We build enclosed laser welding cells for sheet-metal shops and deliver them to many sites.
Each cell needs a six-axis welding robot arm with a fibre laser head; the control cabinet and the laser source are ours.

1. Quantity: 500 arms a year. Middle price class. Our own fitters repair the arm in the cell with ordinary tools.
2. Payload 10 kg at a reach of 1.45 m, measured from the vertical turning axis to the wrist centre. The payload's centre of mass may lie 150 mm beyond the flange and 100 mm off the flange's axis. The flange also takes 300 N (10 kg at 3 g).
3. Fixtures stand all round the arm: it must turn at least 160° each way from straight ahead.
4. Speed: at least 160°/s on the three main axes and 340°/s on the wrist axes, also when they move together.
5. The arm returns to a taught point within 0.1 mm at full reach, from whichever side it comes.
6. Mass with head: 300 kg at most, for our hoists.
7. Our floor plates are 20 mm steel with three M16 threads: two 432 mm apart, the third on their centre line, 356 mm away. The pair also has 30 H7 seats, 9 mm deep. With its plugs in, the base stays within 800 × 600 mm.
8. Supply: 400 V three-phase from our drives, and 24 V. The arm holds still when power fails, keeps its position count, and can be freed by hand if someone is trapped.
9. Halls at 5 to 40 °C with welding dust; protection IP54.
10. Tool flange to ISO 9409-1-40-4-M6.
11. Head: 1,070 nm laser with a QBH fibre plug, cooling water at 4 bar, argon at 1 bar. Sheets are never placed exactly, so it must find the seam. It must survive a knock. Glass and nozzle tip are changed in the cell.

The designer's answer:

## What the stretched arm asks of the joints

The worst static case is the arm level and stretched, with 10 kg at the far corner of the permitted zone: √((65 + 150)² + 100²) = 237 mm from the wrist centre, with the flange 65 mm out. I split the reach into a 150 mm shoulder offset, a 700 mm lower arm and a 600 mm forearm.

My mass estimates are 30 kg each for lower arm and elbow, 9 kg for the forearm and 4 kg for the wrist. Axis 2 then holds (30·0.35 + 30·0.7 + 9·1.05 + 4·1.3 + 10·1.537)·9.81 = 603 N m.

## Choices of layout

| Choice | Taken | Rejected, and why |
|---|---|---|
| Main reducers | three spur stages in the castings | Bought hollow cycloidal units have less play, but tie the price and spares to one supplier. Two spur stages need 11.5:1 each, so a 195-tooth wheel: 488 mm at module 2.5 |
| Wrist motors | in the elbow | In the wrist, the motors of axes 5 and 6 put 2.6 kg 0.6 m further out: 15 N m more on axes 2 and 3, and a bulky wrist |
| Lower arm | one-sided | A fork needs a second bearing side and encloses the elbow. The price of one side is about 100 N m across the arm |
| Fibre and hoses | outside, in a conduit | The arm is 57 mm deep inside; fibres usually want a bend radius of 100 mm or more |
| Motor cables | inside, through hollow axles | Outside, they would share the swinging loop |

## Six drives, checked one by one

Rated torque is motor torque × ratio × 0.92. On axis 6 the controller's limit is lower and counts. Axis 5 also takes the reaction of axis 6's bevel pair: 98.1·0.215 + 9.8·12/19 = 27 N m. A ratio of 45 would leave its motor 2 % short of that, so its first pair has 140 and 14 teeth of module 0.7, which makes 52.5 and 0.64·52.5·0.92 = 31 N m.

| Axis | Motor | Ratio | Static need, N m | Rated / peak, N m | Speed |
|---|---|---|---|---|---|
| 1 | 5.4 N m | 132 | none | 656 / 1,400 | 180°/s |
| 2 | 5.4 N m | 132 | 603 | 656 / 1,400 | 180°/s |
| 3 | 2.4 N m | 115 | 137 | 254 / 400 | 185°/s |
| 4 | 0.64 N m | 51 | 23 | 30 / 85 | 385°/s |
| 5 | 0.64 N m | 52.5 | 27 | 31 / 60 | 400°/s |
| 6 | 0.64 N m | 48 | 10 | 16 / 25 | 460°/s |

Lifting the stretched arm at full speed takes 603·3.14/0.92 = 2.1 kW from a 1.5 kW motor. That is acceptable for a swing of a second, not continuously.

Motor 6 also turns with axes 4 and 5. With all three at 340°/s it runs at 4,750 rpm. At the arm's own top speeds it would need 6,050 rpm against its limit of 6,000, so the controller must trim that case.

## Gears for 1,400 N m

The last wheel has 104 teeth of module 2.5, 28 mm wide. At rated torque the tooth force is 656/0.13 = 5.0 kN, and the contact stress 474·√(5,045/(28·42.5)·1.16) = 1,050 N/mm². Tempered steel would pit, so these gears are of 16MnCr5, case-hardened and ground. At peak torque the stress rises to 1,050·√(1,400/656) = 1,530 N/mm², about the 1,500 that such teeth bear endlessly; their life under these peaks, and the strength of their roots, must still be worked out.

The wheel is one piece with a hollow axle of 62 mm bore, which runs in two 120 × 165 × 29 taper roller bearings. Eight M12 12.9 screws on a 92 mm circle hold it. Peak torque asks 1,400/0.046 = 30 kN of friction; about 65 kN preload per screw gives 8·65·0.12 = 62 kN.

Motor 1 stands high above its gears. Held only by its motor, the pinion would overhang 57 mm and bend 0.14 mm at peak torque. It therefore gets a bearing beside its teeth.

## Iron below, aluminium above

Axis 2 has 53 N m in hand, which 7.7 kg more at the elbow would use up. Iron weighs 2.7 times as much as aluminium, so the elbow castings are aluminium; of the castings beyond them, only the forearm tube is ductile iron. The lower arm sets the stiffness and is ductile iron. Its waist, 92 × 77 mm, sees about 20 N/mm² at peak torque.

Aluminium shrinks more than the gears. Axis 3 has 96 mm centres and 0.02 mm backlash, so it binds 0.02/(2·tan 20°·96·10⁻⁵) = 29 K below 20 °C, at about −9 °C.

| Pieces | Material | Process at 500 a year |
|---|---|---|
| Base | cast iron | sand casting; draft and one core |
| Shoulder, gear covers 1 and 2, lower arm, forearm tube | ductile iron | sand casting; bearing seats and cover dowels bored in one set-up |
| Elbow housing and cover, gear cover 3, forearm bearing housing, wrist fork, cheek covers, pear cover | aluminium A356 | sand casting, milled joints |
| Axles with wheels | 16MnCr5 | forged, turned, hobbed, hardened, ground |
| Gear shafts, pinions, most wheels, bevels | 16MnCr5 | turned, toothed, hardened; flanks ground or bevels lapped |
| Two concentric drive shafts | C45 | turned, seats ground |
| Trunnion, flange spindle, tool flange | 42CrMo4 | turned |
| Three wheels on hexagons | 42CrMo4 | cut from tempered bar, so the hexagons keep their size |
| Tilt body | C45 | milled |
| Head body, bracket, spacer | aluminium 6061-T6 | milled |
| Nozzle; tip | brass; copper | turned |
| Lower arm cover | ABS | vacuum-formed |
| Lid, panel, sole plate | DC01 | laser-cut; lid bent |
| Guide tubes | acetal | turned |

## Two drives through a rolling forearm

Axes 5 and 6 run through the forearm on concentric shafts. Nested mitre pairs turn them outward, and three spur gears in each cheek carry them to the tilt axis. Shims under the cheek covers set the bevels and can be changed on the finished wrist.

## Stops and a trapped person

Axis 1 has a tilting pin, which lets the arm turn ±180°. Axis 2 meets polyurethane blocks: I estimate 500 J arriving, against 560 J at half their length. Each motor has a 24 V brake. Axis 2's holds 8 N m against 603/132 = 4.6 N m, axis 3's 2.4 N m against 137/115 = 1.2 N m, and those of the wrist 1 N m against 27/52.5 = 0.5 N m at most. One button for all six would let the whole arm fall, which could crush the trapped person, so each brake has its own button on the base, and its own wire. The cabinet feeds all six through a diode for each, which keeps one button's 24 V from the other five. The arm must still be supported before that of axis 2 or 3 is pressed. The release needs 24 V, from the cabinet or through a second plug on the base. The cabinet's 24 V may fail with the mains, so a 24 V battery for that plug must come with each arm, to be kept charged beside the cell; neither it nor its mating plug is in the parts list yet.

## Cables and conduit

The harness rises through the three hollow axles, tied on both sides of each joint. On axis 1 it twists 180° over 0.49 m, or 367°/m. Robot cables are often rated for no more than 180 to 360°/m, so it needs cables rated for this twist or a longer free length, and then a cycling test. Motor wires and screened resolver cables are kept apart. A board in the base reads the resolvers and keeps the turn counts on a battery.

The conduit carries fibre, water, argon, air and sensor leads. It swings free over 2,180 mm and slides through a guide on the elbow.

## The head

The 200 mm focus lens puts the focus a few millimetres beyond the tip. The cover glass sits in a drawer held by two screws, and the copper tip unscrews. A bought pneumatic crash protector yields and signals a stop; a bought seam sensor looks at the weld point.

Motors, bearings, seals, plugs, conduit parts and optics are bought too.

## Order of assembly and service

1. Mesh each main gear train outside its case, lower it in and close the cover.
2. Build the forearm, the elbow and then the wrist on the bench.
3. Bolt shoulder to base, lower arm to shoulder, elbow to lower arm, then fit the head.
4. Draw in the harness, fit the covers and conduit, and calibrate on the zero marks.

Board and battery come out through the lid. The harness from base to elbow is two bundles without joints, and each is renewed whole.

## Check against the brief

Five changes are not yet in the model below: gears and motor for 3 g with the load at its far corner, a wider curl for the fibre, a conduit loop that lasts far out on axis 3, a harness rated for the twist on axis 1, and the 24 V battery for the brakes, with its plug. All five hold up the arm's release for production. The control cabinet is the buyer's, so what this text asks of the controller must be set there before the arm runs.

| Need | Verdict |
|---|---|
| 1 Price; repair | price not costed, to be worked out for 500 a year before release; repair partly missed: motors, cables and board can be changed in the cell, but gears need a bench, shims and graded pinions. The shoulder in one with the base, to which it is screwed from beneath, and the elbow in one with forearm and wrist, are therefore stocked as ready-set exchange units; their swap in the cell is to be tried |
| 2 10 kg at 1.45 m; 300 N | not yet shown: axis 2 holds 603 of its rated 656 N m, but on estimated masses, which must be worked out piece by piece. It sees about 860 N m under 300 N, of its peak 1,400 N m. With the load at its far corner, axis 5 holds 27 N m continuously, of its rated 31 N m; how far the heat of four motors shut in the elbow lowers that in a 40 °C hall is to be calculated. Missed for 3 g with the load there: axis 5 reaches its limit at 2.2 g, and its gears and motor must be worked out for 3·27 = 81 N m. Axis 6 reaches its limit at 2.5 g; its gears must be worked out for 3·9.8 = 29 N m |
| 3 Turn | met, ±180° for the ±160° asked; the harness's life under that twist is to be tested |
| 4 Speed | met: 180°/s and 385°/s at the slowest for single axes, 340°/s for the wrist axes together; lifting the stretched, loaded arm that fast only in short swings |
| 5 0.1 mm | missed from changing sides: the last mesh of axis 1 alone gives 0.02·1,450/130 = 0.22 mm. The controller must therefore bring every axis to a taught point from the same side, which costs time; from one side, to be tested |
| 6 Mass | met, 254 kg of at most 300 kg, head estimated |
| 7 Floor | met, about 700 × 484 mm within 800 × 600 mm. The rear screws have only 11 mm of thread below the seats, and if it strips, the arm may tip. In plain steel of 360 N/mm², which shears at 216 N/mm², 9 mm of it hold π·16·0.7·9·216 = 68,000 N. All three screws are therefore tightened to 100 N m, which gives 31 to 45 kN, depending on friction. A crash of axis 2 into its stop pulls about 2·560/0.0375·0.124/0.356 = 10,400 N |
| 8 Supply, holding, release | supply met, with 400 V motors and 24 V brakes and board; count kept by a 7.2 V battery, whose life must be worked out from the board's current; the brakes' holding torque is specified, and still to be tested; the release by separate buttons still lacks its 24 V battery and plug, which must be added, and is then to be tested |
| 9 5 to 40 °C; IP54 | gears run free when evenly warm; axis 3 worked hard from a 5 °C start, and the sealing, to be tested |
| 10 Flange | met in hole pattern and diameters; the recess is 4 mm deep, to be checked against the standard |
| 11 Head | missed for the fibre, which the head's curl bends to about 40 mm instead of 100 mm; interfaces and changes met; flow, seam finding and knocks to be tested |

Three weak spots remain in the conduit. The fibre bends to about 40 mm in the head's curl and must be a bend-insensitive type. At the ends of axis 6 the conduit wraps the adapter at about 48 mm, so programs should stay short of them. Bent so far below 100 mm, a fibre can break and burn: the curl must be widened to that radius, which takes room and must be checked against the forearm. The controller must bar every angle of axis 6 that bends the fibre tighter; these angles are still to be measured with the wider curl, and until then the model allows the full ±400°. Far out on axis 3 the loop flexes more than is good for endless cycling, so its free length and the place of its guide must be laid out anew. The head's tail can also meet the forearm, so the controller turns axis 6 across before axis 5 tilts right back.

design.py (build123d, millimetres) builds the pieces and their assembly, and ends with product, the parts list, where each made piece names the folder of its shop programs. Its other words: bodies: what moves as one, the first standing still; joins: how the copies of a body hold; joints: a tree, each at 0 in the pose drawn; stops: copies that meet at the end of a range; loops: pins that close a linkage; couples: gears, screws, belts and cables; followers: pushed along until they touch; order: each copy with the way it comes from, and how far; show: about six seconds of the product at work; stands: false if it is held, hung or bolted down; mounted: what a wall, door or bench holds; pushed: stays until it is moved on; yearly: how many are made in a year; spec: the ratings, loads, sizes and flows of such a product; drives: what moves each axis; tools: tool points with their payload; harnesses: wires and cables with their ends, holds and runs, cut to length. Part 1 of 5:

FILE: design.py
"""Six-axis welding robot, 10 kg at 1.45 m, with a fibre laser head."""
import math
from collections import namedtuple
from functools import cache
from types import SimpleNamespace as Sizes

from build123d import *


# Each link is drawn in its own frame: +x rearward, +y to the robot's right, z up.
# An outline is a list of circles (x, y, r), joined counter-clockwise by their tangents; a negative r is a hollow corner.

# ---------------------------------------------------------------- axes
SHOULDER_OFFSET, SHOULDER_HEIGHT = 150, 486.5
ARM_LENGTH, FOREARM_LENGTH, FLANGE_DISTANCE = 700, 600, 65
POSE = {1: -10, 2: 1, 3: 5.5, 4: 0, 5: 72.5, 6: -150}  # the head is clocked on its flange so that the conduit is slackest at the middle of axis 6's range
RANGE = {1: (-180, 180), 2: (-90, 150), 3: (-245, 65), 4: (-200, 200), 5: (-115, 115), 6: (-400, 400)}
HEAD_ACROSS = 90  # axis 6, with the head's axis parallel to axis 5
SPEED = {1: 180, 2: 180, 3: 185, 4: 385, 5: 400, 6: 460}
PEAK_TORQUE = {1: 1400, 2: 1400, 3: 400, 4: 85, 5: 60, 6: 25}  # N m, the controller's limits for the teeth
GEAR_EFFICIENCY = 0.92

# ---------------------------------------------------------------- shop standards
DRAFT = math.tan(math.radians(1.5))
STOCK = 3  # on cast faces that are machined
LEAD_IN, FORGED_RADIUS = 0.5, 5
SEAT = {20: 0.013, 120: 0.022}  # shafts of taper rollers up to a diameter: m5
CUP = {47: 0.025, 110: 0.08, 165: 0.045}  # their housings: N6; S6, which stays tight in the elbow's warm aluminium; P6. Each ring also stands against a shoulder
BALL_SEAT, BALL_CUP, NEEDLE_CUP = 0.005, 0.003, 0.02  # k5 and K6 leave a C3 ball bearing about 0.01 of clearance
THIN_SEAT = 0.011  # k5, at its top; the preload is set with the rings on their seats
ALLOY_CUP = {"71816": 0.05, "71810": 0.03, "71806": 0.02}  # R6, P6 and N6, which keep the thin rings of forearm and wrist tight in warm aluminium
WHEEL_FIT = {14: 0.02, 20: 0.03, 28: 0.04}  # by diameter, for the keyed wheels, which are pressed on cold
KEY = {14: Sizes(wide=4, high=4, long=8, sunk=2.5), 20: Sizes(wide=6, high=6, long=12, sunk=3.5), 28: Sizes(wide=8, high=7, long=22, sunk=4)}  # DIN 6885 A, by diameter
PRESS, TIGHT, SLIP = 0.03, 0.02, 0.04  # what sits on PRESS or TIGHT also takes retaining compound
BONDED, SLIDING = 0.02, 0.01  # play of a shank in retaining compound, and of a ground pilot
# The flanks are ground after hardening, true to the bearing seats, and the bevels are lapped in pairs. Each mesh has twice BACKLASH at its tightest place:
# pinion shafts and idlers are picked from graded tooth thicknesses to suit the measured centres, the motors slide on their seats, and the bevels are shimmed.
BACKLASH = 0.01  # off each tooth; axis 3 runs free down to -8 C, axes 1 and 2 with their gears 15 K warmer than the case
FLANKS = Sizes(quality=4, crown=0.004, grades=(-0.01, 0, 0.01))  # ISO 1328 class; the pinions' crowning, and their grades of tooth thickness
MOTOR_SLIDE = 0.2  # each way
MARK = Sizes(d=2, depth=0.6)  # drilled on both sides of each joint: they stand in line at the axis's zero
PRESSURE_ANGLE = 20
PITCH = {3: 0.5, 4: 0.7, 5: 0.8, 6: 1, 8: 1.25, 10: 1.5, 12: 1.75, 16: 1.5, 25: 1.5, 26: 1.5, 30: 1.5}
CLEARANCE = {3: 3.4, 4: 4.5, 5: 5.5, 6: 6.6, 8: 9, 12: 13.5, 16: 18.5}  # cap screws are 12.9; all screws take a thread locker that also seals
CAP_HEAD = {3: (5.5, 2.5), 4: (7, 3), 5: (8.5, 4), 6: (10, 5), 8: (13, 6), 10: (16, 8), 12: (18, 10), 16: (24, 14)}  # ISO 4762: across, key
BUTTON_HEAD = {3: (5.7, 1.65, 2), 4: (7.6, 2.2, 2.5), 5: (9.5, 2.75, 3), 6: (10.5, 3.3, 4)}  # ISO 7380: across, high, key
COUNTERBORE = {3: 6, 4: 8, 5: 10, 6: 11, 8: 15, 12: 20, 16: 34}
BALL_BEARING = {"6202": (15, 35, 11), "6000": (10, 26, 8), "6804": (20, 32, 7), "626": (6, 19, 6)}
THIN_BEARING = {"71816": (80, 100, 10), "71810": (50, 65, 7), "71806": (30, 42, 7)}  # angular contact, 25 degrees, in preloaded pairs back to back
TAPER_BEARING = {"32924": (120, 165, 29), "32916": (80, 110, 20), "30204": (20, 47, 15.25), "30202": (15, 35, 11.75)}  # ISO 355
CONE_WIDTH = {"32924": 29, "32916": 20, "30204": 14, "30202": 11}
THRUST_BEARING = {"F6-12M": (6, 12, 4.5), "F10-18M": (10, 18, 5.5)}  # grooved washers with caged balls
NEEDLE_BEARING = {"HK1010": (10, 14, 10), "HK1015": (10, 14, 15), "HK1210": (12, 16, 10)}
BEARING = BALL_BEARING | THIN_BEARING | TAPER_BEARING | NEEDLE_BEARING | THRUST_BEARING
RELIEF = {"32924": (154, 4), "32916": (102, 3), "30204": (40, 1.5), "30202": (29, 1.5), "6202": (29, 0.5), "6000": (19, 0.5)}  # behind a seat, for inner ring and cage: across, deep
SHIM = 0.5  # nominal; each is chosen or ground at assembly, for the bearings' preload and the bevels' backlash
RUNNING_GAP = 0.3  # at the faces of the wrist's bevel shafts, which only their thrust bearings touch
SHIM_BORE = {"32924": 152, "71816": 93, "32916": 102, "30202": 29, "30204": 37, "6000": 19}
RUBBER, FOAM, THICK_FOAM = Sizes(free=1, fitted=0.8), Sizes(free=1.5, fitted=1), Sizes(free=5, fitted=3.2)  # gaskets
GASKET_WEB, LIMITER = 3.2, 12  # limiters: steel rings in the foam, which the screws of the sheet covers clamp
SQUEEZE = 0.2  # of an O-ring's cord
SEAL = {120: (150, 12), 90: (110, 8), 80: (100, 7), 50: (58, 4), 45: (62, 7), 30: (37, 4)}  # DIN 3760, by shaft: outside, width
SEAL_CONE = {90: (85, 5.5), 80: (75, 6), 50: (47.4, 2), 45: (41.4, 5), 30: (27.4, 2.5)}  # leads the lip onto the shaft: its small end, its length


class Teeth(namedtuple("Teeth", "module count low high shift", defaults=[0])):
    """A spur gear's teeth, from low to high along its axis."""
    pitch = property(lambda t: t.module * t.count)
    tip = property(lambda t: t.pitch + 2 * t.module * (1 + t.shift))
    root = property(lambda t: t.pitch - 2 * t.module * (1.25 - t.shift))


def centres(a, b):
    return (a.pitch + b.pitch) / 2


def polar(r, angle, about=(0, 0)):
    return about[0] + r * math.cos(math.radians(angle)), about[1] + r * math.sin(math.radians(angle))


def heading(a, b):
    return math.degrees(math.atan2(b[1] - a[1], b[0] - a[0]))


def meeting(a, ra, b, rb, side):
    """The point ra from a and rb from b, on the left (1) or right (-1) of the way from a to b."""
    d = math.dist(a, b)
    return polar(ra, heading(a, b) + side * math.degrees(math.acos((ra * ra + d * d - rb * rb) / (2 * ra * d))), a)


def ring_of(count, circle, start=0, about=(0, 0)):
    return [polar(circle / 2, start + 360 * k / count, about) for k in range(count)]


def oblong(x0, x1, y0, y1, r):
    return [(x0 + r, y0 + r, r), (x1 - r, y0 + r, r), (x1 - r, y1 - r, r), (x0 + r, y1 - r, r)]


def square(side, r, about=(0, 0)):
    return oblong(about[0] - side / 2, about[0] + side / 2, about[1] - side / 2, about[1] + side / 2, r)


# ---------------------------------------------------------------- servo motors, each with resolver and brake
LARGE_MOTOR = Sizes(name="Large motor", flange=100, plate=12, frame=84, body=134, cap=76, length=184, pilot=95, circle=115, screw=8, screw_length=25,
                    shaft=22, nose=14, socket=14, socket_depth=24, pin=(4, 20), torque=5.4)
MOTOR_TERMINALS, MOTOR_LABEL = oblong(-29, 29, 78, 120, 4), oblong(-22, 22, 30, 72, 3)  # on the large motor: cover under the power socket, and recess for the rating plate
ELBOW_MOTOR = Sizes(name="Elbow motor", flange=80, plate=8, frame=78, body=84, cap=60, length=118, pilot=70, circle=90, screw=5, screw_length=16,
                    shaft=16, nose=10, socket=10, socket_depth=18, pin=(3, 16), torque=2.4)
WRIST_MOTOR = Sizes(name="Wrist motor", flange=55, plate=7, frame=54, body=86, cap=48, length=114, pilot=40, circle=63, screw=4, screw_length=16,
                    shaft=14, nose=8, socket=9, socket_depth=20, pin=(2, 14), torque=0.64)
MOTOR_PILOT, MOTOR_CORD = 2.5, 2  # an O-ring lies under the pilot of the motors that stand in oil
SHANK_SHORT, SHANK_VENT = 0.5, 2.5  # a pinion's shank ends short of its socket's floor, whose air leaves through the shank and the pin's hole
MOTOR_SOCKETS = [(-22, -42, 98), (-33, -33, 162)]  # power, resolver on the large motor: mouth x, foot y, height
MOTOR_PLUG = Sizes(length=44, side=26, outlet=33, gland=8)
LEAD_FLAT = (13, 6)  # for the sockets of the small motors: from the rear end, depth
LEAD_SOCKETS = {"power": ("Mini-Fit 2x4", -5.5, 18.6, 10.2), "resolver": ("JST PH 7", 7.5, 16.4, 5.1)}  # kind, place along the motor, length, width

# ---------------------------------------------------------------- three-stage trains; heights count from the axle's bolting face
MAIN = Sizes(  # axes 1 and 2, 132 : 1
    name="Main", motor=LARGE_MOTOR, bearing="32924", slow_bearing="30204", fast_bearing="6202",
    wheel=Teeth(2.5, 104, 52, 80), slow_pinion=Teeth(2.5, 17, 50, 82), slow_wheel=Teeth(1.5, 80, 82, 100),
    fast_pinion=Teeth(1.5, 17, 81, 103), fast_wheel=Teeth(1.25, 78, 103, 115), motor_pinion=Teeth(1.25, 17, 102, 116),
    slow_seat=28, fast_seat=20, collar=132, collar_low=49, collar_high=103, stub=80, length=147, bore=62, web=12, rim=232,
    bolt=12, bolt_circle=92, dowel=8, nose=6, floor=48, split=60, roof=117, top=146, flange=8, skin=7, hub=90, screw=8, screws=12, spout=25)
THIRD = Sizes(  # axis 3, 115 : 1
    name="Elbow", motor=ELBOW_MOTOR, bearing="32916", slow_bearing="30202", fast_bearing="6000",
    wheel=Teeth(1.5, 111, 41, 61), slow_pinion=Teeth(1.5, 17, 40, 63), slow_wheel=Teeth(1, 75, 63, 75),
    fast_pinion=Teeth(1, 17, 62, 78), fast_wheel=Teeth(1, 68, 78, 86), motor_pinion=Teeth(1, 17, 77, 87),
    slow_seat=20, fast_seat=14, collar=88, collar_low=38, collar_high=72, stub=45, length=105, bore=36, web=9, rim=148,
    bolt=8, bolt_circle=59, dowel=6, nose=6, floor=38, split=48, roof=88, top=104, flange=7, skin=6, hub=63, screw=6, spout=19)
AXLE_BOLTS, AXLE_PILOT = 8, 3
AXLE_1_Z, AXLE_Y = 120, 160  # bolting faces on the base and on the lower arm
MOTOR_1, MOTOR_2, MOTOR_3 = (176, 12), (-125, -225), (92, -40)  # from their axes
MOTOR_FACE = {1: 180, 2: 149, 3: 103}
SLOW_ANGLE = {1: -42, 2: 230, 3: 27}  # the wheels stand 5 or more from all cored walls and bosses
RIM_START = (0.75, 2.25)  # of gear cover 2's screws and dowels, in screw pitches
COVER_PLUG = {1: (188, -112), 2: (-128, -238), 3: (104, -62)}
FILL_PLUG = (-104, -62, 37)  # of axis 2, at its oil level

# ---------------------------------------------------------------- end stops, 2 to 3 degrees past the travel
STOP_PIN = Sizes(radius=208, pivot=64, d=24, below=14, above=94, lean=20, dowel=(12, 50))  # axis 1: it tips aside for the full turn, and bends in a crash
STOP_LUG = Sizes(inner=180, outer=222, half=7, tip=142)  # under gear cover 1; its flanks lean as the pin does
ARM_LUG = {2: Sizes(radius=124, length=56, half=13, height=20), 3: Sizes(radius=93, length=24, half=9, height=12.5)}
# Axis 2 brings 500 J to its stop, stretched out with 10 kg at full speed, its fall included; a bumper takes 560 J at half its length.
BUMPER = Sizes(length=75, width=56, height=24, plate=3, foot=14, screws=ring_of(2, 24, 90, (-7, 0)), grip=12, seat=29, wall=42, lean=14, past=2.5)
DAMPER = Sizes(d=54, screw=12, screw_length=20, seat=17, boss=(28, 44))  # axis 3: a ring on a screw's head, which takes 60 J from either side
DAMPER_BRACE = Sizes(outline=[(-88, -9, 14), (-56, -15, 8), (-50, 30, 8), (-86, 26, 14)], below=4)  # ties its boss to the hub and the two nearest cover screws

# ---------------------------------------------------------------- base
BASE_LENGTH, BASE_WIDTH, BASE_FRONT, BASE_WALL = 648, 484, -307, 12
BASE_REAR, BASE_HALF = BASE_FRONT + BASE_LENGTH, BASE_WIDTH / 2
BASE_PLAN = [(BASE_FRONT + 190, 0, 190), (0, 0, BASE_HALF), (BASE_REAR - 12, 12 - BASE_HALF, 12), (BASE_REAR - 12, BASE_HALF - 12, 12), (0, 0, BASE_HALF)]
BASE_SOLE, BASE_DECK, BASE_EDGE = 5, 100, 14
BASE_DOME = [(214, BASE_DECK), (210, 105), (198, 106), (168, 112), (160, 117), (128, 119), (120, AXLE_1_Z + AXLE_PILOT)]  # radius, height
BASE_HUB, BASE_HUB_Z, BASE_CORED, BASE_RIB, BASE_RIB_Z = 72, 97, 30, 15, 16
BASE_POST = Sizes(section=oblong(91, 133, 10, 40, 6), foot=68)  # hangs from the deck, for the cable bracket
BAY_FRONT, BAY_TOP, BAY_REAR, BAY_HALF = 138, 128, 333, 146
BAY_RAMP, BAY_BEVEL, BAY_BEVEL_ANGLE = 22, 312, 35
SLOPE_TOP, SLOPE_ANGLE, SLOPE_FOOT, SLOPE_EDGE = 250, 55, 20, 5
FOOT_HOLES = [(100, -216), (100, 216), (-256, 0)]  # M16
FOOT_HEIGHT, FOOT_WASHER, FOOT_POCKET, FOOT_PAD = 37, 3, 70, 22
FLOOR_PLATE = 20  # the site's tapped steel plate, which the robot is screwed to and which is no part of it
FOOT_SLEEVE = Sizes(d=30, depth=10, out=8)  # in both rear feet, for two 30 H7 seats in that plate
LIFTING_HOLES, EYEBOLT = [(0, -224), (0, 224)], Sizes(thread=12, length=24, seat=32)  # for DIN 580 M12, 340 kg each
DECK_HOLES = [(x, y) for x in (-56, 56) for y in (-214, 214)]
ZERO_POST = Sizes(angle=-48.5, screw=205, mark=231, half=11, peg=161)  # axis 1's mark, and a tapped seat for the gauge; a peg under the gear cover points at the mark
LID_OPENING = oblong(182, 294, -116, 116, 14)
LID_SCREWS = [(x, y) for x in (172, 238, 270) for y in (-130, 130)] + [(303, y) for y in (-126, -42, 42, 126)]
PANEL_OPENING = oblong(-116, 116, 26, 101, 14)
PANEL_SCREWS = [(y, z) for y in (-129, 129) for z in (36, 96)]
PANEL_SLOT, PANEL_CONDUIT = oblong(-20, 100, 70, 94, 7), (-80, 70)
PORT_SCREWS, PORTS = [(-29, 82), (108, 82)], [(8, 82), (40, 82), (72, 82)]
SHEET = 2
CONNECTOR = Sizes(y=197, down=64, length=94, width=43, flange=113, foot=4, height=22, hood=52, cover=14, holes=(103, 32), cut_out=(82, 35))  # size 16B
BRAKE_BOX = Sizes(at=(196, -196), length=66, width=58, height=15, hole=32, screws=48, buttons=[(x, y) for y in (14, -14) for x in (-18, 0, 18)])
SOLE_SCREWS = [(x, y * side) for x, y in ((-200, 156), (-20, 228), (240, 230), (321, 132)) for side in (-1, 1)]
BOARD = Sizes(at=(238, 42), length=110, width=130, holes=(100, 120), thickness=1.6, standoff=10)
BATTERY = Sizes(at=(232, -68), length=62, width=36, height=19, flange=6, screws=74)
EARTH_LUG, EARTH_SCREW = oblong(268, 322, -100, -80, 9), (278, -90, 20.5)
EARTH_BLOCK = Sizes(length=42, width=14, height=12, ways=[(x, y) for x in (-3, 3) for y in (-16, -10, 10, 16)])
GUIDE_TUBE_WALL = 3  # a tube lines each hollow axle; its flange, as thick and as wide, is shut in under the axle
BRACKET = Sizes(width=34, foot=36, tongue=56, screws=[(-28, -10), (-28, 10)], slots=(30, 44), slot=(12, 4), radius=2)
HOLDER = Sizes(width=24, foot=8, screw=6, pitch=36)  # for the conduit, on the lower arm
HOLDER.screws = ring_of(2, HOLDER.pitch)
HOLDER_OUTLINE = [(*p, HOLDER.width / 2) for p in HOLDER.screws]

# ---------------------------------------------------------------- shoulder
SHOULDER_PARTING, SHOULDER_WALL = 22, 8
FLAT_CASE = [(22, SHOULDER_PARTING, 212), (118, -50, 138), (218, -148, 6), (128, SHOULDER_PARTING, 100), (220, 78, 6), (60, 72, 98), (-40, SHOULDER_PARTING, 150)]
FLAT_CASE_SCREWS = [(-179, -9), (-138, -103), (-57, -165), (30, -179), (117, -179), (214, -146), (217, -66), (218, 36), (189, 94), (110, 143), (18, 162), (-85, 156), (-163, 91)]
FLAT_CASE_DOWELS = [(-164, -59), (217, 62)]
MARK_LUG = Sizes(root=oblong(211, 223, -136, -92, 3), tip=oblong(213, 222, -104, -94, 3), height=20)  # calibration mark of axis 1, under the rear face
FLAT_CASE_TOP = [(200, 243), (72, 254), (68, 287), (SHOULDER_PARTING, 289), (-99, 286), (-104, 260), (-200, 244)]  # y, z
FLAT_CASE_CEILING = [(200, 235), (72, 246), (-104, 250), (-200, 236)]
MOTOR_WELL = oblong(104, 214, -91, 58, 14)
PEAR_RADIUS, PEAR_FACE, PEAR_COVER = 90, -96, 5
PEAR = [(-SHOULDER_OFFSET, SHOULDER_HEIGHT, PEAR_RADIUS), (-176, 346, -30), (-136, 299, 10), (80, 299, 10), (66, 373, 24)]  # x, z
PEAR_SCREWS = [(-203, 545), (-90, 538), (-20, 471), (54, 401), (77, 300), (-72, 300), (-134, 300), (-138, 364), (-210, 435)]
PEAR_BOSSES = ring_of(3, 110, 27, (-SHOULDER_OFFSET, SHOULDER_HEIGHT))
PEAR_CAP = (-28, 324, 31)
HUMP = oblong(-44, 44, 240, 338, 20)  # over the mouth of axle 1
BEARING_BOSS = Sizes(section=oblong(-66, 66, 240, 267, 12), end=95)  # on the right deck, behind the upper bearing of axis 1
UPRIGHT_RADIUS = 166
UPRIGHT_FOOT = [(-190, 262, 10), (-30, 240, 10), (-14, 430, 20)]
LIFTING_EAR, EAR_HOLE, EAR_THICKNESS = [(8, 587, 40), (-16, 642, -14), (-46, 642, 11), (-130, 618, 30), (-44, 530, 52)], 44, 24
SKIRT_PLUG, DECK_PLUG = (-8, 206), (192, -72)
DECK_DIMPLES, DECK_EDGE, PEAR_BLEND = [(60, -120, 257), (122, -174, 248), (115, -54, 287)], 4, 6
GROMMET = Sizes(hole=22, bores={4: 5, -4: 3.4}, lip=28, rear=(64, 352), front=(-30, 322))

# ---------------------------------------------------------------- lower arm
ARM_HEAD = (0, ARM_LENGTH + 24, 85)
ARM_OUTLINE = [(0, 0, 76), (464, 185, -400), (446, 540, -400), (115, 622, -60), ARM_HEAD, (-115, 622, -60), (-446, 540, -400), (-464, 185, -400)]
ARM_INNER, ARM_PARTING, ARM_OUTER, ARM_WALL = AXLE_Y - AXLE_PILOT, 200, 234.5, 10
ARM_HUB = {2: 18, 3: 14}  # thickness under the axle bolts
ARM_OPENINGS = [[(0, 0, 66), (34, 124, 20), (-34, 124, 20)], [(0, ARM_LENGTH, 56), (-18, 582, 18), (18, 582, 18)]]
ARM_BRACKET, ARM_EARTH = 108, -42  # height of the cable bracket, and x of the earth screw beside it
ARM_COVER = Sizes(top=250, wall=2.55, inset=4, edge=9, screws=[(0, -55), (18, 170), (0, 350), (14, 535), (31, 731)])
ARM_HOLDERS, ARM_CLAMP = [(-22, 210), (-22, 470)], (-30, 731)  # hold the conduit: x, z
ARM_BADGE, ARM_PADS, ARM_HOLES = (0, 352, 41), [(-26, 518, 13), (26, 518, 13)], [(-38, 188), (38, 188)]
ARM_NOTCH = (52, 166, 15)  # calibration boss
ARM_GATE = 74.5  # the flat where the ingate is milled off

# ---------------------------------------------------------------- elbow
ELBOW_FRONT, ELBOW_SIDE, ELBOW_PARTING, ELBOW_BACK, ELBOW_WALL, COVER_WALL = -130, -91, 50, 66, 7, 5
ELBOW_REAR = Sizes(centre=(-40, 6), radius=220, lean=20, low=-103, high=93, corner=22)  # a cone that narrows from the parting toward the cover; heights of its round corners
ELBOW_NOSE = [(40, -85, 200), (-120, 70, 16), (-120, -109, 16)]
ELBOW_CASE = [(0, 0, 110), (82, -87, 28), (-4, 14, 160), (113, 84, 24)]  # at the gear cover
ELBOW_CASE_SCREWS = [(-27, 97), (-89, 48), (-96, -30), (-45, -90), (26, -103), (92, -101), (138, -32), (142, 46), (119, 96), (44, 100)]
ELBOW_CASE_DOWELS = [(-63, 79), (125, -58)]
ELBOW_FACETS = [((30, ELBOW_SIDE, 0), (0.1, -1, 0)), ((0, ELBOW_SIDE, -110), (0, -1, -0.7)),  # a point, the outward normal
                ((30, ELBOW_SIDE, 90), (-0.18, -0.5, 1)), ((60, -72, 104), (0, -0.12, 1))]
ELBOW_SLOPE = ((30, ELBOW_SIDE, 0), (0.62, -1, 0))  # the cover falls away behind axis 3
ELBOW_BULGE = [((30, ELBOW_SIDE, 8), (0, -0.14, 1)), ((30, ELBOW_SIDE, -95), (-0.02, -0.16, -1))]  # but not between these faces, where it houses motor 3
SEAM_AT, SEAM_ANGLE = (-132, -80), 22
ELBOW_COVER_SCREWS, FRONT_SCREWS = [(-117, 48), (-117, -20), (-117, -103), (2, -114), (120, -111), (166, 1), (139, 100), (10, 101)], 3  # x, z
LUG_WAYS = (180, 180, 220, -90, -65, 0, 55, 95)  # from each screw to the outside
ELBOW_BOSSES = [(-87, 48), (-21, 48), (-54, -5)]
ELBOW_OVAL, OVAL_PIPS = [(38, 52, 27), (110, 60, 27)], [(70, 51), (88, 66), (94, 52)]  # on the slope
WRIST_ROOM, WRIST_WALL = -92, -80  # both faces of the wall that carries the wrist motors
ELBOW_POST = Sizes(section=oblong(-38, -18, -19, 19, 5), height=59)  # carries the cable bracket out along axis 3, to the far side of the motor room
NOSE = Sizes(flange=oblong(-68, 65, -98, 77, 14), plate=12, d=128, end=-199, screws=[(53, 64), (-56, 62), (-52, -82), (52, -85)], dowels=[(-55, -60), (54, -62)])
TUBE_BEARINGS, TUBE_SEAL = (-186, -141), 90

# ---------------------------------------------------------------- wrist drives in the elbow, along the forearm
TUBE_WHEEL, TUBE_PINION = Teeth(1, 106, -129.5, -120, -0.3), Teeth(1, 14, -129.8, -119, 0.3)
ROLL_WHEEL, ROLL_PINION = Teeth(0.6, 94, -100, -94, -0.3), Teeth(0.6, 14, -100.5, -93, 0.3)
SHAFT_WHEEL = {5: Teeth(0.7, 140, -118, -111, -0.3), 6: Teeth(0.8, 115, -109, -102)}
SHAFT_PINION = {5: Teeth(0.7, 14, -118.5, -110.5, 0.3), 6: Teeth(0.8, 20, -109.5, -101)}
ROLL_SHAFT = polar(centres(TUBE_WHEEL, TUBE_PINION), -75)
WRIST_MOTORS = {4: polar(centres(ROLL_WHEEL, ROLL_PINION), 189, ROLL_SHAFT),
                5: polar(centres(SHAFT_WHEEL[5], SHAFT_PINION[5]), 124), 6: polar(centres(SHAFT_WHEEL[6], SHAFT_PINION[6]), 61)}
OUTER_SHAFT, OUTER_TUBE, OUTER_BORE, INNER_SHAFT, SHAFT_HEX, HEX_RELIEF = 20, 22, 12, 10, {5: 17, 6: 8}, 1.9
CLIP = Sizes(groove=5, width=0.75, outside=11, thickness=0.7, mouth=4.1, z=SHAFT_WHEEL[6].high + 0.1)  # DIN 6799, behind the inner shaft's wheel
TUBE_BORE, TUBE_SCREWS = 54, ring_of(6, 67, 30)

# ---------------------------------------------------------------- forearm and wrist
WRIST_LENGTH, WRIST_D, WRIST_SPIGOT, SPIGOT_LENGTH = 122, 108, 70, 4
TUBE_FRONT = WRIST_LENGTH - FOREARM_LENGTH
TUBE_SKIN = [(WRIST_D, TUBE_FRONT), (111, -440), (111, -412), (103, -402), (111, -203), (107, NOSE.end - 1)]  # across, along
TUBE_INSIDE = 92
TUBE_PAD = Sizes(at=-426, height=59, radius=11, holes=ring_of(2, 24))  # on top, with two M6 holes for the user's equipment
WRIST_SCREWS, WRIST_DOWEL = [(y, z) for y in (-13, 13) for z in (-41, 41)], (0, 43)
CHEEK_INNER, CHEEK_OUTER, CHEEK_RADIUS = 29.5, 41, WRIST_D / 2
# Fork and covers share one skin, which runs out into the tube. Its sections: from the wrist centre, half width, fullness (2 is an ellipse).
WRIST_SECTIONS = [(0, 65, 5.2), (8, 65, 5.1), (32, 65, 3.8), (58, 64.8, 2.7), (83, 63, 2.2), (104, 58, 2.05), (WRIST_LENGTH, CHEEK_RADIUS, 2)]
CHEEK_COVER = Sizes(pocket=15.8, cap=50, height=29, rib=(6, 3), seat=4, gap=0.3)  # rib: wide, high
CHEEK_WHEEL = {5: Teeth(1.25, 63, 41.5, 55.5, 0.3), 6: Teeth(1.25, 63, 43, 55.5, 0.3)}
CHEEK_PINION, IDLER = Teeth(1.25, 12, 41.2, 55.5, 0.3), Teeth(1.25, 24, 41.8, 55.8, -0.3)
IDLER_HUB, IDLER_PIN, IDLER_PIN_SEAT = 18, 30, 10.5  # the hubs run between cheek and cover, and the pin stands in both
IDLER_X = centres(CHEEK_WHEEL[5], IDLER)
CROSS_X = IDLER_X + centres(IDLER, CHEEK_PINION)
CHEEK_SCREWS, CHEEK_DOWELS = [(x, side * y) for x, y in ((22, 41.2), (104, 24)) for side in (-1, 1)], [(58, -31), (58, 31)]
MITRE_ROOM = Sizes(half=CHEEK_OUTER - 2 * BEARING["HK1210"][2], high=22, floor=55)
FORK_THROAT, FORK_SCOOP = 49, (32, 58, 30)  # scoop: x, across, floor
BEVEL = Sizes(module=2, addendum=0.8, dedendum=1, mitre_face=4.6, flange_face=7, land=0.3)  # stub teeth
MITRE_TEETH, FLANGE_PINION, FLANGE_WHEEL = {5: 18, 6: 12}, 12, 19
MITRE_HEX = 10  # carries the torque of axis 5 from its mitre to its cross shaft
LOCK_NUT = Sizes(thread=12, pitch=1, d=22, width=4, slot=(3, 2))  # DIN 981 KM1; it holds the flange wheel against the spindle's bearings
TILT = Sizes(radius=30, half=29, nose=57, end=50, cap=6, bearings=(22, 43), cap_screws=ring_of(4, 49.4, 45), screws=ring_of(3, 19, -90), dowels=ring_of(3, 19, 90),
             trunnion=28, trunnion_end=22, trunnion_screws=ring_of(4, 38, 45), pullers=ring_of(2, 38))
TILT_BEARING = {5: "71806", 6: "71810"}  # on the tilt wheel and on the trunnion; the shim under the trunnion sets their preload
BEVEL_THRUST, SHAFT_THRUST, THRUST_SPIGOT = "F6-12M", "F10-18M", 3  # the three short bevel shafts bear on the cheek covers, the inner drive shaft on the outer
FLANGE = Sizes(d=50, thickness=8, circle=40, recess=25, recess_depth=4, hub=20, hub_length=13, pins=ring_of(2, 13.5))  # ISO 9409-1-40-4-M6

# ---------------------------------------------------------------- welding head; depths count from the wrist centre
ADAPTER = Sizes(d=56, flange=80, shoulder=97, end=107, screws=ring_of(4, 65, 60))
PROTECTOR_END, RING_END, STEM_D, STEM_HEAD, STEM_HEAD_LENGTH = 134, 147, 36, 54, 20
BEAM = Sizes(top=160, bottom=192, front=-232, rear=64, width=36, screws=ring_of(3, 22, 0), head_screws=[(48, -10), (48, 10)], tail=34, clamp=(-220, -11), droop=14, lean=40)
STEM_DOWELS, HEAD_DOWELS, HEAD_DOWEL_LENGTH = ring_of(3, 26, 60)[::2], [(21, 0), (54, 0)], 20  # they fix the nozzle's aim
HEAD = Sizes(depth=249, dip=3.5, side=56, rear=-40, front=84, bore=22, thread=30, thread_length=12, front_thread=9, lens=28)  # the nozzle dips away from the bracket
SADDLE = Sizes(top=200, rear=8, front=60, heel=(-30, 32))  # the raised part of the head body, by which it hangs
LENS_TUBE_END, COLLIMATOR_END, SOCKET_END, FIBRE_END = -78, -158, -214, -270
NOZZLE_HOLDER = Sizes(d=36, end=104, thread=25, thread_length=8)
NOZZLE_END, TIP_END = 158, 174
WATER_PORT, GAS_PORT, HEAD_SIDE_SCREWS = (30, 28), 91, [(-6, -15), (-4, 22)]
LENS_EDGE, LENS_CORD = 3, 2.5  # an O-ring presses each lens onto its seat
DRAWER = Sizes(at=61, slot=43, gap=12, corner=5.5, lead=0.8, play=0.1, width=33, reach=17.5, grip=56, grip_height=8, screws=ring_of(2, 49), screw_grip=4)  # holds the cover glass
CAMERA = Sizes(rear=28, front=80, height=20, width=17, aim=20, grip=10, screws=[(38, 0), (58, 0)])  # the seam sensor's head, on the body's right side; it looks at the weld point


# ================================================================ frames and features

def facing(turn):
    return lambda x=0, y=0, z=0: Pos(x, y, z) * turn


FLIP = Rot(180, 0, 0)
up, down = facing(Rot(0, 0, 0)), facing(FLIP)  # places whose z points that way
left, right = facing(Rot(90, 0, 0)), facing(Rot(-90, 0, 0))
rear, front = facing(Location(Plane.YZ)), facing(Location(Plane.YZ) * FLIP)


def outline(circles, inset=0):
    """The face inside the circles and their tangents, made smaller all round by inset."""
    normals = [heading(a, b) - math.degrees(math.acos(max(-1, min(1, (a[2] - b[2]) / math.dist(a[:2], b[:2])))))
               for a, b in zip(circles, circles[1:] + circles[:1])] if len(circles) > 1 else []
    if not normals:
        return Face(Wire.make_circle(circles[0][2] - inset, Plane(origin=circles[0][:2])))
    arcs = []
    for (x, y, r), start, end in zip(circles, normals[-1:] + normals, normals):
        sweep = (end - start) % 360 if r > 0 else -((start - end) % 360)
        radius = max(r - inset, min(r, 3)) if r > 0 else r - inset
        centre = polar((r - inset - radius) / max(math.cos(math.radians(sweep / 2)), 0.1), start + sweep / 2, (x, y))
        arcs.append([polar(radius, start + sweep * k / 2, centre) for k in range(3)])
    edges = []
    for arc, following in zip(arcs, arcs[1:] + arcs[:1]):
        edges.append(Edge.make_three_point_arc(*arc))
        if math.dist(arc[2], following[0]) > 1e-3:
            edges.append(Edge.make_line(arc[2], following[0]))
    return Face(Wire(edges))


def cove(corner, radius, turn=0):
    """Three points of the arc that blends a square inside corner, whose legs point along turn and turn + 90."""
    centre = polar(radius * math.sqrt(2), turn + 45, corner)
    return [polar(radius, turn + angle, centre) for angle in (180, 225, 270)]


def polygon(points):
    return Face(Wire.make_polygon([Vector(*p) for p in points]))


def pad(at, sketch, low, high, mode=Mode.ADD):
    """Extrudes a sketch, or an outline, from low to high along the z of a place."""
    sketch = outline(sketch) if isinstance(sketch, list) else sketch
    return extrude(at * Pos(0, 0, low) * sketch, high - low, dir=Plane(at).z_dir, mode=mode)


def drafted(at, circles, *levels, mode=Mode.ADD):
    """Lofts an outline straight through levels (height, inset) along the z of a place."""
    return loft([at * Pos(0, 0, height) * outline(circles, inset) for height, inset in levels], ruled=True, mode=mode)


def boss(at, circles, root, tip, inset=0, slope=DRAFT, mode=Mode.ADD):
    """An outline that narrows with its draft from root to tip."""
    return drafted(at, circles, (root, inset), (tip, inset + abs(tip - root) * slope), mode=mode)


def trim(point, normal, inset=0):
    """Takes off all that lies beyond a plane."""
    split(bisect_by=Plane(origin=point, z_dir=normal).offset(-inset), keep=Keep.BOTTOM)


def spun(points, at=Location(), mode=Mode.ADD):
    """Revolves points (diameter, z) about the z of a place."""
    return revolve(at * polygon([(d / 2, 0, z) for d, z in points]), Axis(at.position, Plane(at).z_dir), mode=mode)


def stepped(start, *steps, inside=False, sharp=(), lead=LEAD_IN):
    """Points (diameter, z) of a shaft or bore from its steps (diameter, up to z), with a lead-in on each edge."""
    way, points = -1 if inside else 1, []
    for k, (d, end) in enumerate(steps):
        before, after = (min(lead, way * (d - steps[j][0]) / 2) if 0 <= j < len(steps) else lead for j in (k - 1, k + 1))
        points += [(d - 2 * way * before, start), (d, start + before)] if before > 0.1 and d and d not in sharp else [(d, start)]
        points += [(d, end - after), (d - 2 * way * after, end)] if after > 0.1 and d and d not in sharp else [(d, end)]
        start = end
    return [p for p, q in zip(points, [(0, math.inf)] + points) if math.dist(p, q) > 1e-6]


def with_thread(points, start, length, d=HEAD.thread, pitch=None):
    """Adds a threaded spigot, with its relief, to the end of an outside that lies at start."""
    way, pitch = math.copysign(1, length), pitch or PITCH[d]
    neck, relief = d - 1.6 * pitch, start + 2 * way * pitch
    spigot = [(neck, start), (neck, relief), (d, relief), (d, start + length - way * pitch * 0.7), (d - 1.4 * pitch, start + length)]
    return points + spigot if way > 0 else spigot[::-1] + points


# A turned piece: outside and bore as rising points, its teeth, and the hexagon that is broached through it.
Round = namedtuple("Round", "outside bore teeth hexagon", defaults=[(), None, 0])


def turned(shape):
    """Revolves a Round, and gives it its teeth and hexagon."""
    teeth = shape.teeth
    outside = [(teeth.root - 0.2 if teeth and d == teeth.tip else d, z) for d, z in shape.outside]
    spun(outside + list(shape.bore or [(0, outside[0][1]), (0, outside[-1][1])])[::-1])
    if teeth:
        pad(up(), Face(tooth_ring(teeth), [Wire.make_circle(teeth.root / 2 - 0.6)]), teeth.low, teeth.high)
    if shape.hexagon:
        pad(up(), hexagon(shape.hexagon), outside[0][1], outside[-1][1], Mode.SUBTRACT)


def hexagon(flats):
    return polygon(ring_of(6, flats / math.cos(math.radians(30))))


def half_tooth(radius, pitch_radius, thickness):
    """Half the angle that an involute tooth takes at a radius, in degrees."""
    pressure = math.radians(PRESSURE_ANGLE)
    there = math.acos(min(1, pitch_radius * math.cos(pressure) / radius))
    return math.degrees(thickness / (2 * pitch_radius) + math.tan(pressure) - pressure - math.tan(there) + there)


def tooth_ring(teeth):
    pressure = math.radians(PRESSURE_ANGLE)
    thickness = teeth.module * (math.pi / 2 + 2 * teeth.shift * math.tan(pressure)) - BACKLASH
    root, tip = teeth.root / 2, teeth.tip / 2
    foot = max(root, teeth.pitch / 2 * math.cos(pressure))
    flank = [(r, half_tooth(r, teeth.pitch / 2, thickness)) for r in (foot, (foot + tip) / 2, tip)]
    edges, step = [], 360 / teeth.count
    for k in range(teeth.count):
        for side in (-1, 1):
            edges.append(Edge.make_three_point_arc(*[polar(r, k * step + side * half) for r, half in flank]))
            if foot > root:
                edges.append(Edge.make_line(*[polar(r, k * step + side * flank[0][1]) for r in (root, foot)]))
        edges.append(Edge.make_line(polar(tip, k * step - flank[2][1]), polar(tip, k * step + flank[2][1])))
        edges.append(Edge.make_line(polar(root, k * step + flank[0][1]), polar(root, (k + 1) * step - flank[0][1])))
    return Wire(edges)


def hexagon_end(flats, low, high):
    """Mills a hexagon on a shaft, onto which its wheel is pressed."""
    pad(up(), Face(Wire.make_circle(flats), [hexagon(flats + TIGHT).outer_wire()]), low, high, Mode.SUBTRACT)


# A machined hole or pocket. It goes depth down from its place, and clears what stands above it; rough is its size as cast or drilled.
Cut = namedtuple("Cut", "kind at size depth above rough", defaults=[0, 0])
DRILL_POINT = math.tan(math.radians(20)) / 2  # 140 degrees


def at_each(at, points, z=0):
    return [at * Pos(p[0], p[1], z) for p in points]


def cuts(kind, places, size, depth, above=0):
    return [Cut(kind, at, size, depth, above) for at in places]


def screw_holes(places, size, depth, above=0):
    """Clearance holes under screw heads, counterbored through what stands above."""
    return cuts("drill", places, CLEARANCE[size], depth + 1) + (cuts("spot", places, COUNTERBORE[size], 0, above) if above else [])


def zero_mark(at):
    return Cut("drill", at, MARK.d, MARK.depth, 2)


def pilot_of(cut):
    """Diameter and depth of the hole that is drilled for a cut."""
    if cut.kind == "tap":
        return round(cut.size - PITCH[cut.size], 2), cut.depth + 2 * PITCH[cut.size]
    return (round(cut.size - 0.2, 1), cut.depth + 1) if cut.kind == "ream" else (cut.size, cut.depth)


def machine(features):
    """Cuts a list of holes and pockets."""
    tools = []
    for cut in features:
        if cut.kind == "pocket":
            tools.append(cut.at * Solid.extrude(Pos(0, 0, cut.above) * outline(cut.size), (0, 0, -cut.above - cut.depth)))
            continue
        points = [(cut.size, cut.above), (cut.size, -cut.depth)]
        if cut.kind == "bore":
            points = [(cut.size + 2 * LEAD_IN, 0), (cut.size, -LEAD_IN), points[1]]
        d, depth = pilot_of(cut)
        if cut.kind in ("tap", "ream"):
            points += [(d, -cut.depth), (d, -depth)]
        point = d * DRILL_POINT if cut.kind in ("tap", "ream", "drill") and d < 20 else 0
        points = [(0, points[0][1]), *points, (0, -depth - point)]
        tools.append(cut.at * Solid.revolve(polygon([(d / 2, 0, z) for d, z in points]), 360, Axis.Z))
    add(tools, mode=Mode.SUBTRACT)


def along(circles, inset, count, start=0.0):
    """Points evenly spaced round an outline."""
    rim = outline(circles, inset).outer_wire()
    return [(round(p.X), round(p.Y)) for p in (rim.position_at((k + start) / count % 1) for k in range(count))]


def seat_of(bearing):
    d = BEARING[bearing][0]
    if bearing in TAPER_BEARING:
        return d + next(over for largest, over in SEAT.items() if d <= largest)
    return d + (BALL_SEAT if bearing in BALL_BEARING else THIN_SEAT if bearing in THIN_BEARING else 0)


def cup_of(bearing):
    d = BEARING[bearing][1]
    if bearing in TAPER_BEARING:
        return d - next(under for largest, under in CUP.items() if d <= largest)
    return d - (NEEDLE_CUP if bearing in NEEDLE_BEARING else BALL_CUP)


def alloy_cup_of(bearing):
    return BEARING[bearing][1] - ALLOY_CUP[bearing]


def width_of(bearing):
    return BEARING[bearing][2]


def make_round(shape, features=()):
    """Any turned piece, with the holes that are drilled in it afterwards."""
    with BuildPart() as piece:
        turned(shape)
        if features:
            machine(features)
    return piece.part


def make_gasket(sheet, outside, inside, screws=(), hole=0):
    with BuildPart() as gasket:
        with BuildSketch():
            add(outside)
            add(inside, mode=Mode.SUBTRACT)
            if screws:
                with Locations(*screws):
                    Circle(hole / 2 + GASKET_WEB)
                    Circle(hole / 2, mode=Mode.SUBTRACT)
        extrude(amount=sheet.free)
    return gasket.part


# ================================================================ gear trains of axes 1, 2 and 3, each in its own oil

def gearbox(axis, train, motor, at, side):
    slow = polar(centres(train.wheel, train.slow_pinion), SLOW_ANGLE[axis])
    fast = meeting(slow, centres(train.slow_wheel, train.fast_pinion), motor, centres(train.fast_wheel, train.motor_pinion), side)
    case = {1: FLAT_CASE, 2: [(0, 0, UPRIGHT_RADIUS), (*slow, 82), (*motor, 58), (*fast, 71)], 3: ELBOW_CASE}[axis]
    edge = 0 if axis == 1 else 2  # what the draft takes off the joint face
    rim = edge + train.screw + 1
    if axis == 2:
        screws, dowels = (along(case, rim, count, start * count / train.screws) for count, start in zip((train.screws, 2), RIM_START))
    else:
        screws, dowels = (FLAT_CASE_SCREWS, FLAT_CASE_DOWELS) if axis == 1 else (ELBOW_CASE_SCREWS, ELBOW_CASE_DOWELS)
    shafts = [(slow, train.slow_bearing), (fast, train.fast_bearing)]
    seats = shafts + [(motor, train.fast_bearing)] * (axis == 1)  # motor 1 stands high, so its pinion has a bearing of its own
    return Sizes(axis=axis, train=train, at=at, slow=slow, fast=fast, motor=motor, case=case, edge=edge, screws=screws, dowels=dowels, shafts=shafts, seats=seats)


GEARBOX = {1: gearbox(1, MAIN, MOTOR_1, up(0, 0, AXLE_1_Z), -1),
           2: gearbox(2, MAIN, MOTOR_2, left(-SHOULDER_OFFSET, AXLE_Y, SHOULDER_HEIGHT), 1),
           3: gearbox(3, THIRD, MOTOR_3, left(0, AXLE_Y, 0), 1)}


def axle_bolts(train):
    return ring_of(AXLE_BOLTS, train.bolt_circle, 180 / AXLE_BOLTS)


def axle_dowel(train):
    return [polar(train.bolt_circle / 2, 180)]


def axle_round(t):
    seat, (small, cone) = seat_of(t.bearing), SEAL_CONE[t.stub]
    return Round(stepped(0, (round(seat) - SLIP, t.collar_low - width_of(t.bearing)), (seat, t.collar_low), (t.collar, t.wheel.low), (t.wheel.tip, t.wheel.high),
                         (t.collar, t.collar_high), (seat, t.collar_high + width_of(t.bearing)), (t.stub, t.length - cone), sharp=[t.wheel.tip, t.stub], lead=1) + [(small, t.length)],
                 stepped(0, (t.bore + 2 * GUIDE_TUBE_WALL, GUIDE_TUBE_WALL + 0.2), (t.bore, t.length), inside=True, lead=1), t.wheel)


def guide_tube(t):
    """Lines a hollow axle and, with its spout, the cored hole of the casting that the axle stands on."""
    spout, end = t.bore - 4, t.length + 2
    return Round(stepped(-t.spout, (spout, 0), (t.bore + 2 * GUIDE_TUBE_WALL - 0.5, GUIDE_TUBE_WALL), (t.bore - 0.5, end)),
                 stepped(-t.spout, (spout - 4, end), inside=True, lead=1))


def axle_hollows(t):
    """The forged hollows on both sides of the wheel's web, as points (diameter, z)."""
    deep = (t.wheel.high - t.wheel.low - t.web) / 2
    return [[(t.collar + 14, face), (t.collar + 22, face + way * deep), (t.rim - 8, face + way * deep), (t.rim, face)]
            for face, way in ((t.wheel.low, 1), (t.wheel.high, -1))]


def axle_cuts(t):
    return cuts("tap", at_each(down(), axle_bolts(t)), t.bolt, 2 * t.bolt + 2) + cuts("ream", at_each(down(), axle_dowel(t)), t.dowel, 10)


def make_axle(t):
    """Hollow axle, one piece with the last wheel."""
    with BuildPart() as axle:
        turned(axle_round(t))
        for hollow in axle_hollows(t):
            with BuildSketch(Plane.XZ) as section:
                Polygon(*[(d / 2, z) for d, z in hollow], align=None)
                fillet([v for v in section.vertices() if abs(v.Y - hollow[1][1]) < 0.01], FORGED_RADIUS)
            revolve(mode=Mode.SUBTRACT)
        machine(axle_cuts(t))
    return axle.part


def stage_of(t, kind):
    """The slow or the fast intermediate shaft of a train, with what it carries."""
    return Sizes(train=t, name=f"{t.name} {kind}", **{part: getattr(t, f"{kind}_{part}") for part in ("bearing", "pinion", "wheel", "seat")})


def pinion_shaft(s):
    t, journal, width, collar = s.train, seat_of(s.bearing), math.floor(width_of(s.bearing) - 0.5), s.seat - 0.5
    return Round(stepped(t.floor - width, (journal, t.floor), (collar, s.pinion.low), (s.pinion.tip, s.pinion.high), (s.seat + WHEEL_FIT[s.seat], s.wheel.low + KEY[s.seat].long + 1),
                         (collar, t.roof), (journal, t.roof + width), sharp=[s.pinion.tip], lead=0.4), teeth=s.pinion)


def key_outline(key):
    return [(side * (key.long - key.wide) / 2, 0, key.wide / 2) for side in (-1, 1)]


def keyway(s):
    key = KEY[s.seat]
    return Cut("pocket", rear(s.seat / 2, 0, s.wheel.low + (key.long + 1) / 2) * Rot(0, 0, 90), key_outline(key), key.sunk, 0.5)


def keyway_reach(s):
    """From the axis to the bottom of the wheel's keyway."""
    return s.seat / 2 + KEY[s.seat].high - KEY[s.seat].sunk + 0.3


def make_pinion_shaft(s):
    return make_round(pinion_shaft(s), [keyway(s)])


def plain_wheel(teeth, bore):
    return Round([(teeth.tip, teeth.low), (teeth.tip, teeth.high)], stepped(teeth.low, (bore, teeth.high), inside=True), teeth)


def make_keyed_wheel(s):
    with BuildPart() as wheel:
        turned(plain_wheel(s.wheel, s.seat))
        with BuildSketch(Plane.XY.offset(s.wheel.low)):
            Rectangle(keyway_reach(s), KEY[s.seat].wide, align=(Align.MIN, Align.CENTER))
        extrude(amount=s.wheel.high - s.wheel.low, mode=Mode.SUBTRACT)
    return wheel.part


def motor_of(axis):
    """The motor, and where its shaft ends."""
    motor = GEARBOX[axis].train.motor if axis < 4 else WRIST_MOTOR
    return motor, MOTOR_FACE.get(axis, WRIST_WALL) - motor.nose


def motor_pinion(axis):
    """Its shank slides into the motor's hollow shaft with retaining compound, and a spring pin goes through both."""
    motor, shaft_end = motor_of(axis)
    teeth = GEARBOX[axis].train.motor_pinion if axis < 4 else SHAFT_PINION.get(axis, ROLL_PINION)
    neck, bearing = math.floor(teeth.root - 0.1), MAIN.fast_bearing
    if axis == 1:
        steps = [(neck, MAIN.roof), (seat_of(bearing), MAIN.roof + width_of(bearing)), (BEARING[bearing][0] - 0.2, shaft_end - 1)]
    else:
        steps = [(neck, shaft_end + math.copysign(1, motor.socket - neck))] * (neck != motor.socket)
    return Round(stepped(teeth.low, (teeth.tip, teeth.high), *steps, (motor.socket - BONDED, shaft_end + motor.socket_depth - SHANK_SHORT), sharp=[teeth.tip], lead=0.3), teeth=teeth)


def pin_height(motor):
    """From the end of a motor's shaft to its cross hole."""
    return (motor.nose - 1) / 2


def motor_pinion_cuts(axis):
    motor, shaft_end = motor_of(axis)
    shank = motor.socket_depth - SHANK_SHORT
    return [Cut("drill", rear(motor.socket / 2, 0, shaft_end + pin_height(motor)), motor.pin[0], motor.socket + 1),
            Cut("drill", up(z=shaft_end + shank), SHANK_VENT, shank - pin_height(motor))]


def make_motor_pinion(axis):
    return make_round(motor_pinion(axis), motor_pinion_cuts(axis))


def motor_screws(motor):
    return ring_of(4, motor.circle, 45)

def gear_room_bosses(box, stock):
    """Takes the bosses for bearings and cover screws out of a gear room."""
    t = box.train
    boss(box.at, [(0, 0, t.hub + 3)], t.top, t.collar_high + 5, mode=Mode.SUBTRACT)
    for centre, bearing in box.seats:
        boss(box.at, [(*centre, BEARING[bearing][1] / 2 + 10)], MOTOR_FACE[box.axis] + 5, t.roof, mode=Mode.SUBTRACT)
    for point in box.screws + box.dowels:
        pad(box.at, [(*point, t.screw + 0.5)], t.split - 2 * stock - 1, t.top, Mode.SUBTRACT)
    back = t.collar_high + width_of(t.bearing)
    pad(box.at, [(0, 0, BEARING[t.bearing][1] / 2 - STOCK)], t.split + 1, back - STOCK)
    pad(box.at, [(0, 0, RELIEF[t.bearing][0] / 2 - STOCK)], t.split + 1, back + RELIEF[t.bearing][1] - STOCK)
    pad(box.at, [(0, 0, t.stub / 2 - 1)], t.split + 1, t.top + 1)


def gear_room_cuts(box):
    """The seats are bored in one set-up with the two dowel holes that locate the cover."""
    t = box.train
    inward = lambda points, z: [at * FLIP for at in at_each(box.at, points, z)]
    cup, mouth, back = cup_of(t.bearing), t.collar_high + 5, t.collar_high + width_of(t.bearing)
    (seal, seal_width), (relief, deep) = SEAL[t.stub], RELIEF[t.bearing]
    motor_face, pinion_seat = box.at * Pos(*box.motor, MOTOR_FACE[box.axis]), t.roof + width_of(t.fast_bearing)
    return [Cut("bore", *inward([(0, 0)], mouth), cup, back - mouth, rough=cup - 2 * STOCK),
            Cut("spot", *inward([(0, 0)], back), cup - 2 * STOCK, 0, STOCK, relief - 2 * STOCK),
            Cut("spot", *inward([(0, 0)], back), relief, deep, rough=t.stub - 2),
            Cut("bore", *inward([(0, 0)], back + deep), seal, seal_width, rough=t.stub - 2),
            Cut("spot", *inward([(0, 0)], back + deep + seal_width), t.stub + 4, t.top + 1 - back - deep - seal_width, rough=t.stub - 2),
            Cut("spot", *inward([box.fast], t.roof + 0.5), math.ceil(t.fast_wheel.tip) + 4, 0, STOCK),  # faces the bosses over the fast wheel
            *[Cut("bore", *inward([centre], t.roof), cup_of(bearing), width_of(bearing)) for centre, bearing in box.seats],
            *[Cut("spot", *inward([centre], t.roof + width_of(bearing)), *RELIEF[bearing]) for centre, bearing in box.shafts],
            *cuts("tap", inward(box.screws, t.split), t.screw, 15), *cuts("ream", inward(box.dowels, t.split), 6, 10),
            Cut("bore", motor_face, t.motor.pilot + 2 * MOTOR_SLIDE, MOTOR_PILOT + (1 - SQUEEZE) * MOTOR_CORD),
            Cut("spot", motor_face, BEARING[t.fast_bearing][1] + 4 if box.axis == 1 else t.motor.shaft + 8, MOTOR_FACE[box.axis] - (pinion_seat if box.axis == 1 else t.roof - 2)),
            *cuts("bore", [box.at * up(*box.motor, pinion_seat)] * (box.axis == 1), cup_of(t.fast_bearing), 9.5),
            *cuts("tap", at_each(motor_face, motor_screws(t.motor)), t.motor.screw, t.motor.screw_length - t.motor.plate + 2)]


# A bumper's place lies on its back, with +x into the wall. It leans toward the axis, so that the lug stands square to it when it is crushed.
BUMPER_PLACES = [Rot(0, 0, 90 + end + side * BUMPER.past) * Pos(ARM_LUG[2].radius - BUMPER.width / 2, side * ARM_LUG[2].half) * Rot(0, 0, side * BUMPER.lean)
                 * down(BUMPER.width / 2, side * (BUMPER.plate + BUMPER.length + BUMPER.foot), BUMPER.seat) * Rot(0, 0, -side * 90) for end, side in zip(RANGE[2], (-1, 1))]
BUMPER_SCREWS = [screw for at in BUMPER_PLACES for screw in at_each(at, BUMPER.screws)]
DAMPER_PLACE = down(-ARM_LUG[3].radius, 0, DAMPER.seat)
PEG_PLACE = down(*polar(ZERO_POST.mark, ZERO_POST.angle), ZERO_POST.peg - AXLE_1_Z)


def stop_bosses(axis):
    """What stands on the outside of a gear cover for the end stops."""
    t = GEARBOX[axis].train
    root = t.split - t.flange + 1
    if axis == 1:
        lug, tip = STOP_LUG, STOP_LUG.tip - AXLE_1_Z
        wide = lug.half + (root - tip) * math.tan(math.radians(STOP_PIN.lean))
        for levels in ([(MARK_LUG.root, root), (MARK_LUG.tip, root - 1 - MARK_LUG.height)],
                       [(oblong(lug.inner - 40, lug.outer + 2, -wide, wide, 3), root), (oblong(lug.inner, lug.outer - 4, -lug.half, lug.half, 3), tip)]):
            loft([Pos(0, 0, z) * outline(section) for section, z in levels], ruled=True)
        boss(PEG_PLACE, [(0, 0, 7.5)], PEG_PLACE.position.Z - root, 0, slope=2 * DRAFT)
    elif axis == 2:
        b, (first, second) = BUMPER, BUMPER_PLACES
        wing = [(3, b.width / 2 - 4), (3, b.width / 2 + 4 - b.wall), (15, b.width / 2 + 13 - b.wall)]
        wings = [[(*tuple((at * Pos(x, side * y)).position)[:2], 4) for x, y in wing] for at, side in ((second, -1), (first, 1))]
        screw = min(GEARBOX[2].screws, key=lambda p: math.dist(p, wings[0][0][:2]))
        boss(up(), [*wings[0], (*screw, -10), *wings[1][::-1]], root, b.seat - b.height + 1, inset=-1.5)  # one wedge backs both bumpers, notched for a cover screw
        boss(Rot(0, 0, heading((0, 0), screw)), oblong(t.hub - 2, ARM_LUG[2].radius + 10, -6, 6, 3), root, b.seat - b.height + 5)  # a rib ties it to the hub
        for at in BUMPER_PLACES:
            boss(at, [(*screw, b.foot / 2 + 1.5) for screw in b.screws], b.seat - root, 2)
    else:
        wide, long = DAMPER.boss
        boss(DAMPER_PLACE, [(0, side * (long - wide) / 2, wide / 2) for side in (-1, 1)], DAMPER.seat - root, 2)
        boss(up(), DAMPER_BRACE.outline, root, DAMPER.seat + DAMPER_BRACE.below)


def stop_cuts(axis):
    t = GEARBOX[axis].train
    if axis == 1:
        return [Cut("ream", PEG_PLACE, 6, 10)]
    if axis == 2:
        seat = oblong(-BUMPER.foot - 4, 0, -BUMPER.width / 2 - 5.5, BUMPER.width / 2 + 5.5, 5.5)
        return [*cuts("pocket", BUMPER_PLACES, seat, 0, BUMPER.height), *cuts("tap", BUMPER_SCREWS, 6, 14.5), zero_mark(down(0, 9 - t.hub, t.nose))]
    return [Cut("spot", DAMPER_PLACE, DAMPER.boss[1] + 2, 0, 3), Cut("tap", DAMPER_PLACE, DAMPER.screw, DAMPER.screw_length + 3), zero_mark(right(0, t.hub - 1.5, t.nose + 5))]


def fill_places(axis):
    return [down(*FILL_PLUG)] if axis == 2 else []


def gear_cover_dish(box):
    lobes = [(*centre, BEARING[bearing][1] / 2 + 4) for centre, bearing in box.shafts]
    return [(0, 0, box.train.wheel.tip / 2 + 4), *(lobes[::-1] if box.axis == 3 else lobes)]


def lobe_top(axis):
    """The outside of the boss behind the small bearings; on axis 2 it steps down beside the slow one, and a bumper lies over it."""
    t = GEARBOX[axis].train
    return t.floor - width_of(t.fast_bearing if axis == 2 else t.slow_bearing) - 6


def gear_cover_skin(axis, stock=0):
    box, t = GEARBOX[axis], GEARBOX[axis].train
    _, *lobes = dish = gear_cover_dish(box)
    with BuildPart() as cover:
        drafted(up(), box.case, (t.split + stock, box.edge - stock * DRAFT), (t.split - t.flange, box.edge + t.flange * DRAFT))
        drafted(up(), dish, (t.split - 1, -t.skin - 1), (t.floor - t.skin, 2 - t.skin))
        drafted(up(), [(0, 0, t.hub)], (t.floor, -8), (t.nose, 2))
        boss(up(), lobes, t.split - 1, lobe_top(axis), inset=-5.5, slope=2 * DRAFT)
        if axis == 2:
            boss(up(), lobes[:1], t.split - 1, lobe_top(1), inset=-6.5, slope=2 * DRAFT)
        for at in fill_places(axis):
            boss(up(), [(at.position.X, at.position.Y, 16)], t.split - 1, at.position.Z - 2, slope=2 * DRAFT)
        stop_bosses(axis)
    return cover.part


def gear_cover_room(axis):
    t = GEARBOX[axis].train
    with BuildPart() as room:
        drafted(up(), gear_cover_dish(GEARBOX[axis]), (t.floor, 0), (t.split + 2 * STOCK, -1.2))
        boss(up(), [(0, 0, BEARING[t.bearing][1] / 2 - STOCK)], t.floor + 1, t.collar_low - width_of(t.bearing) + STOCK)
        boss(up(), [(0, 0, SEAL[BEARING[t.bearing][0]][0] / 2 - STOCK)], t.floor + 1, -6)
    return room.part
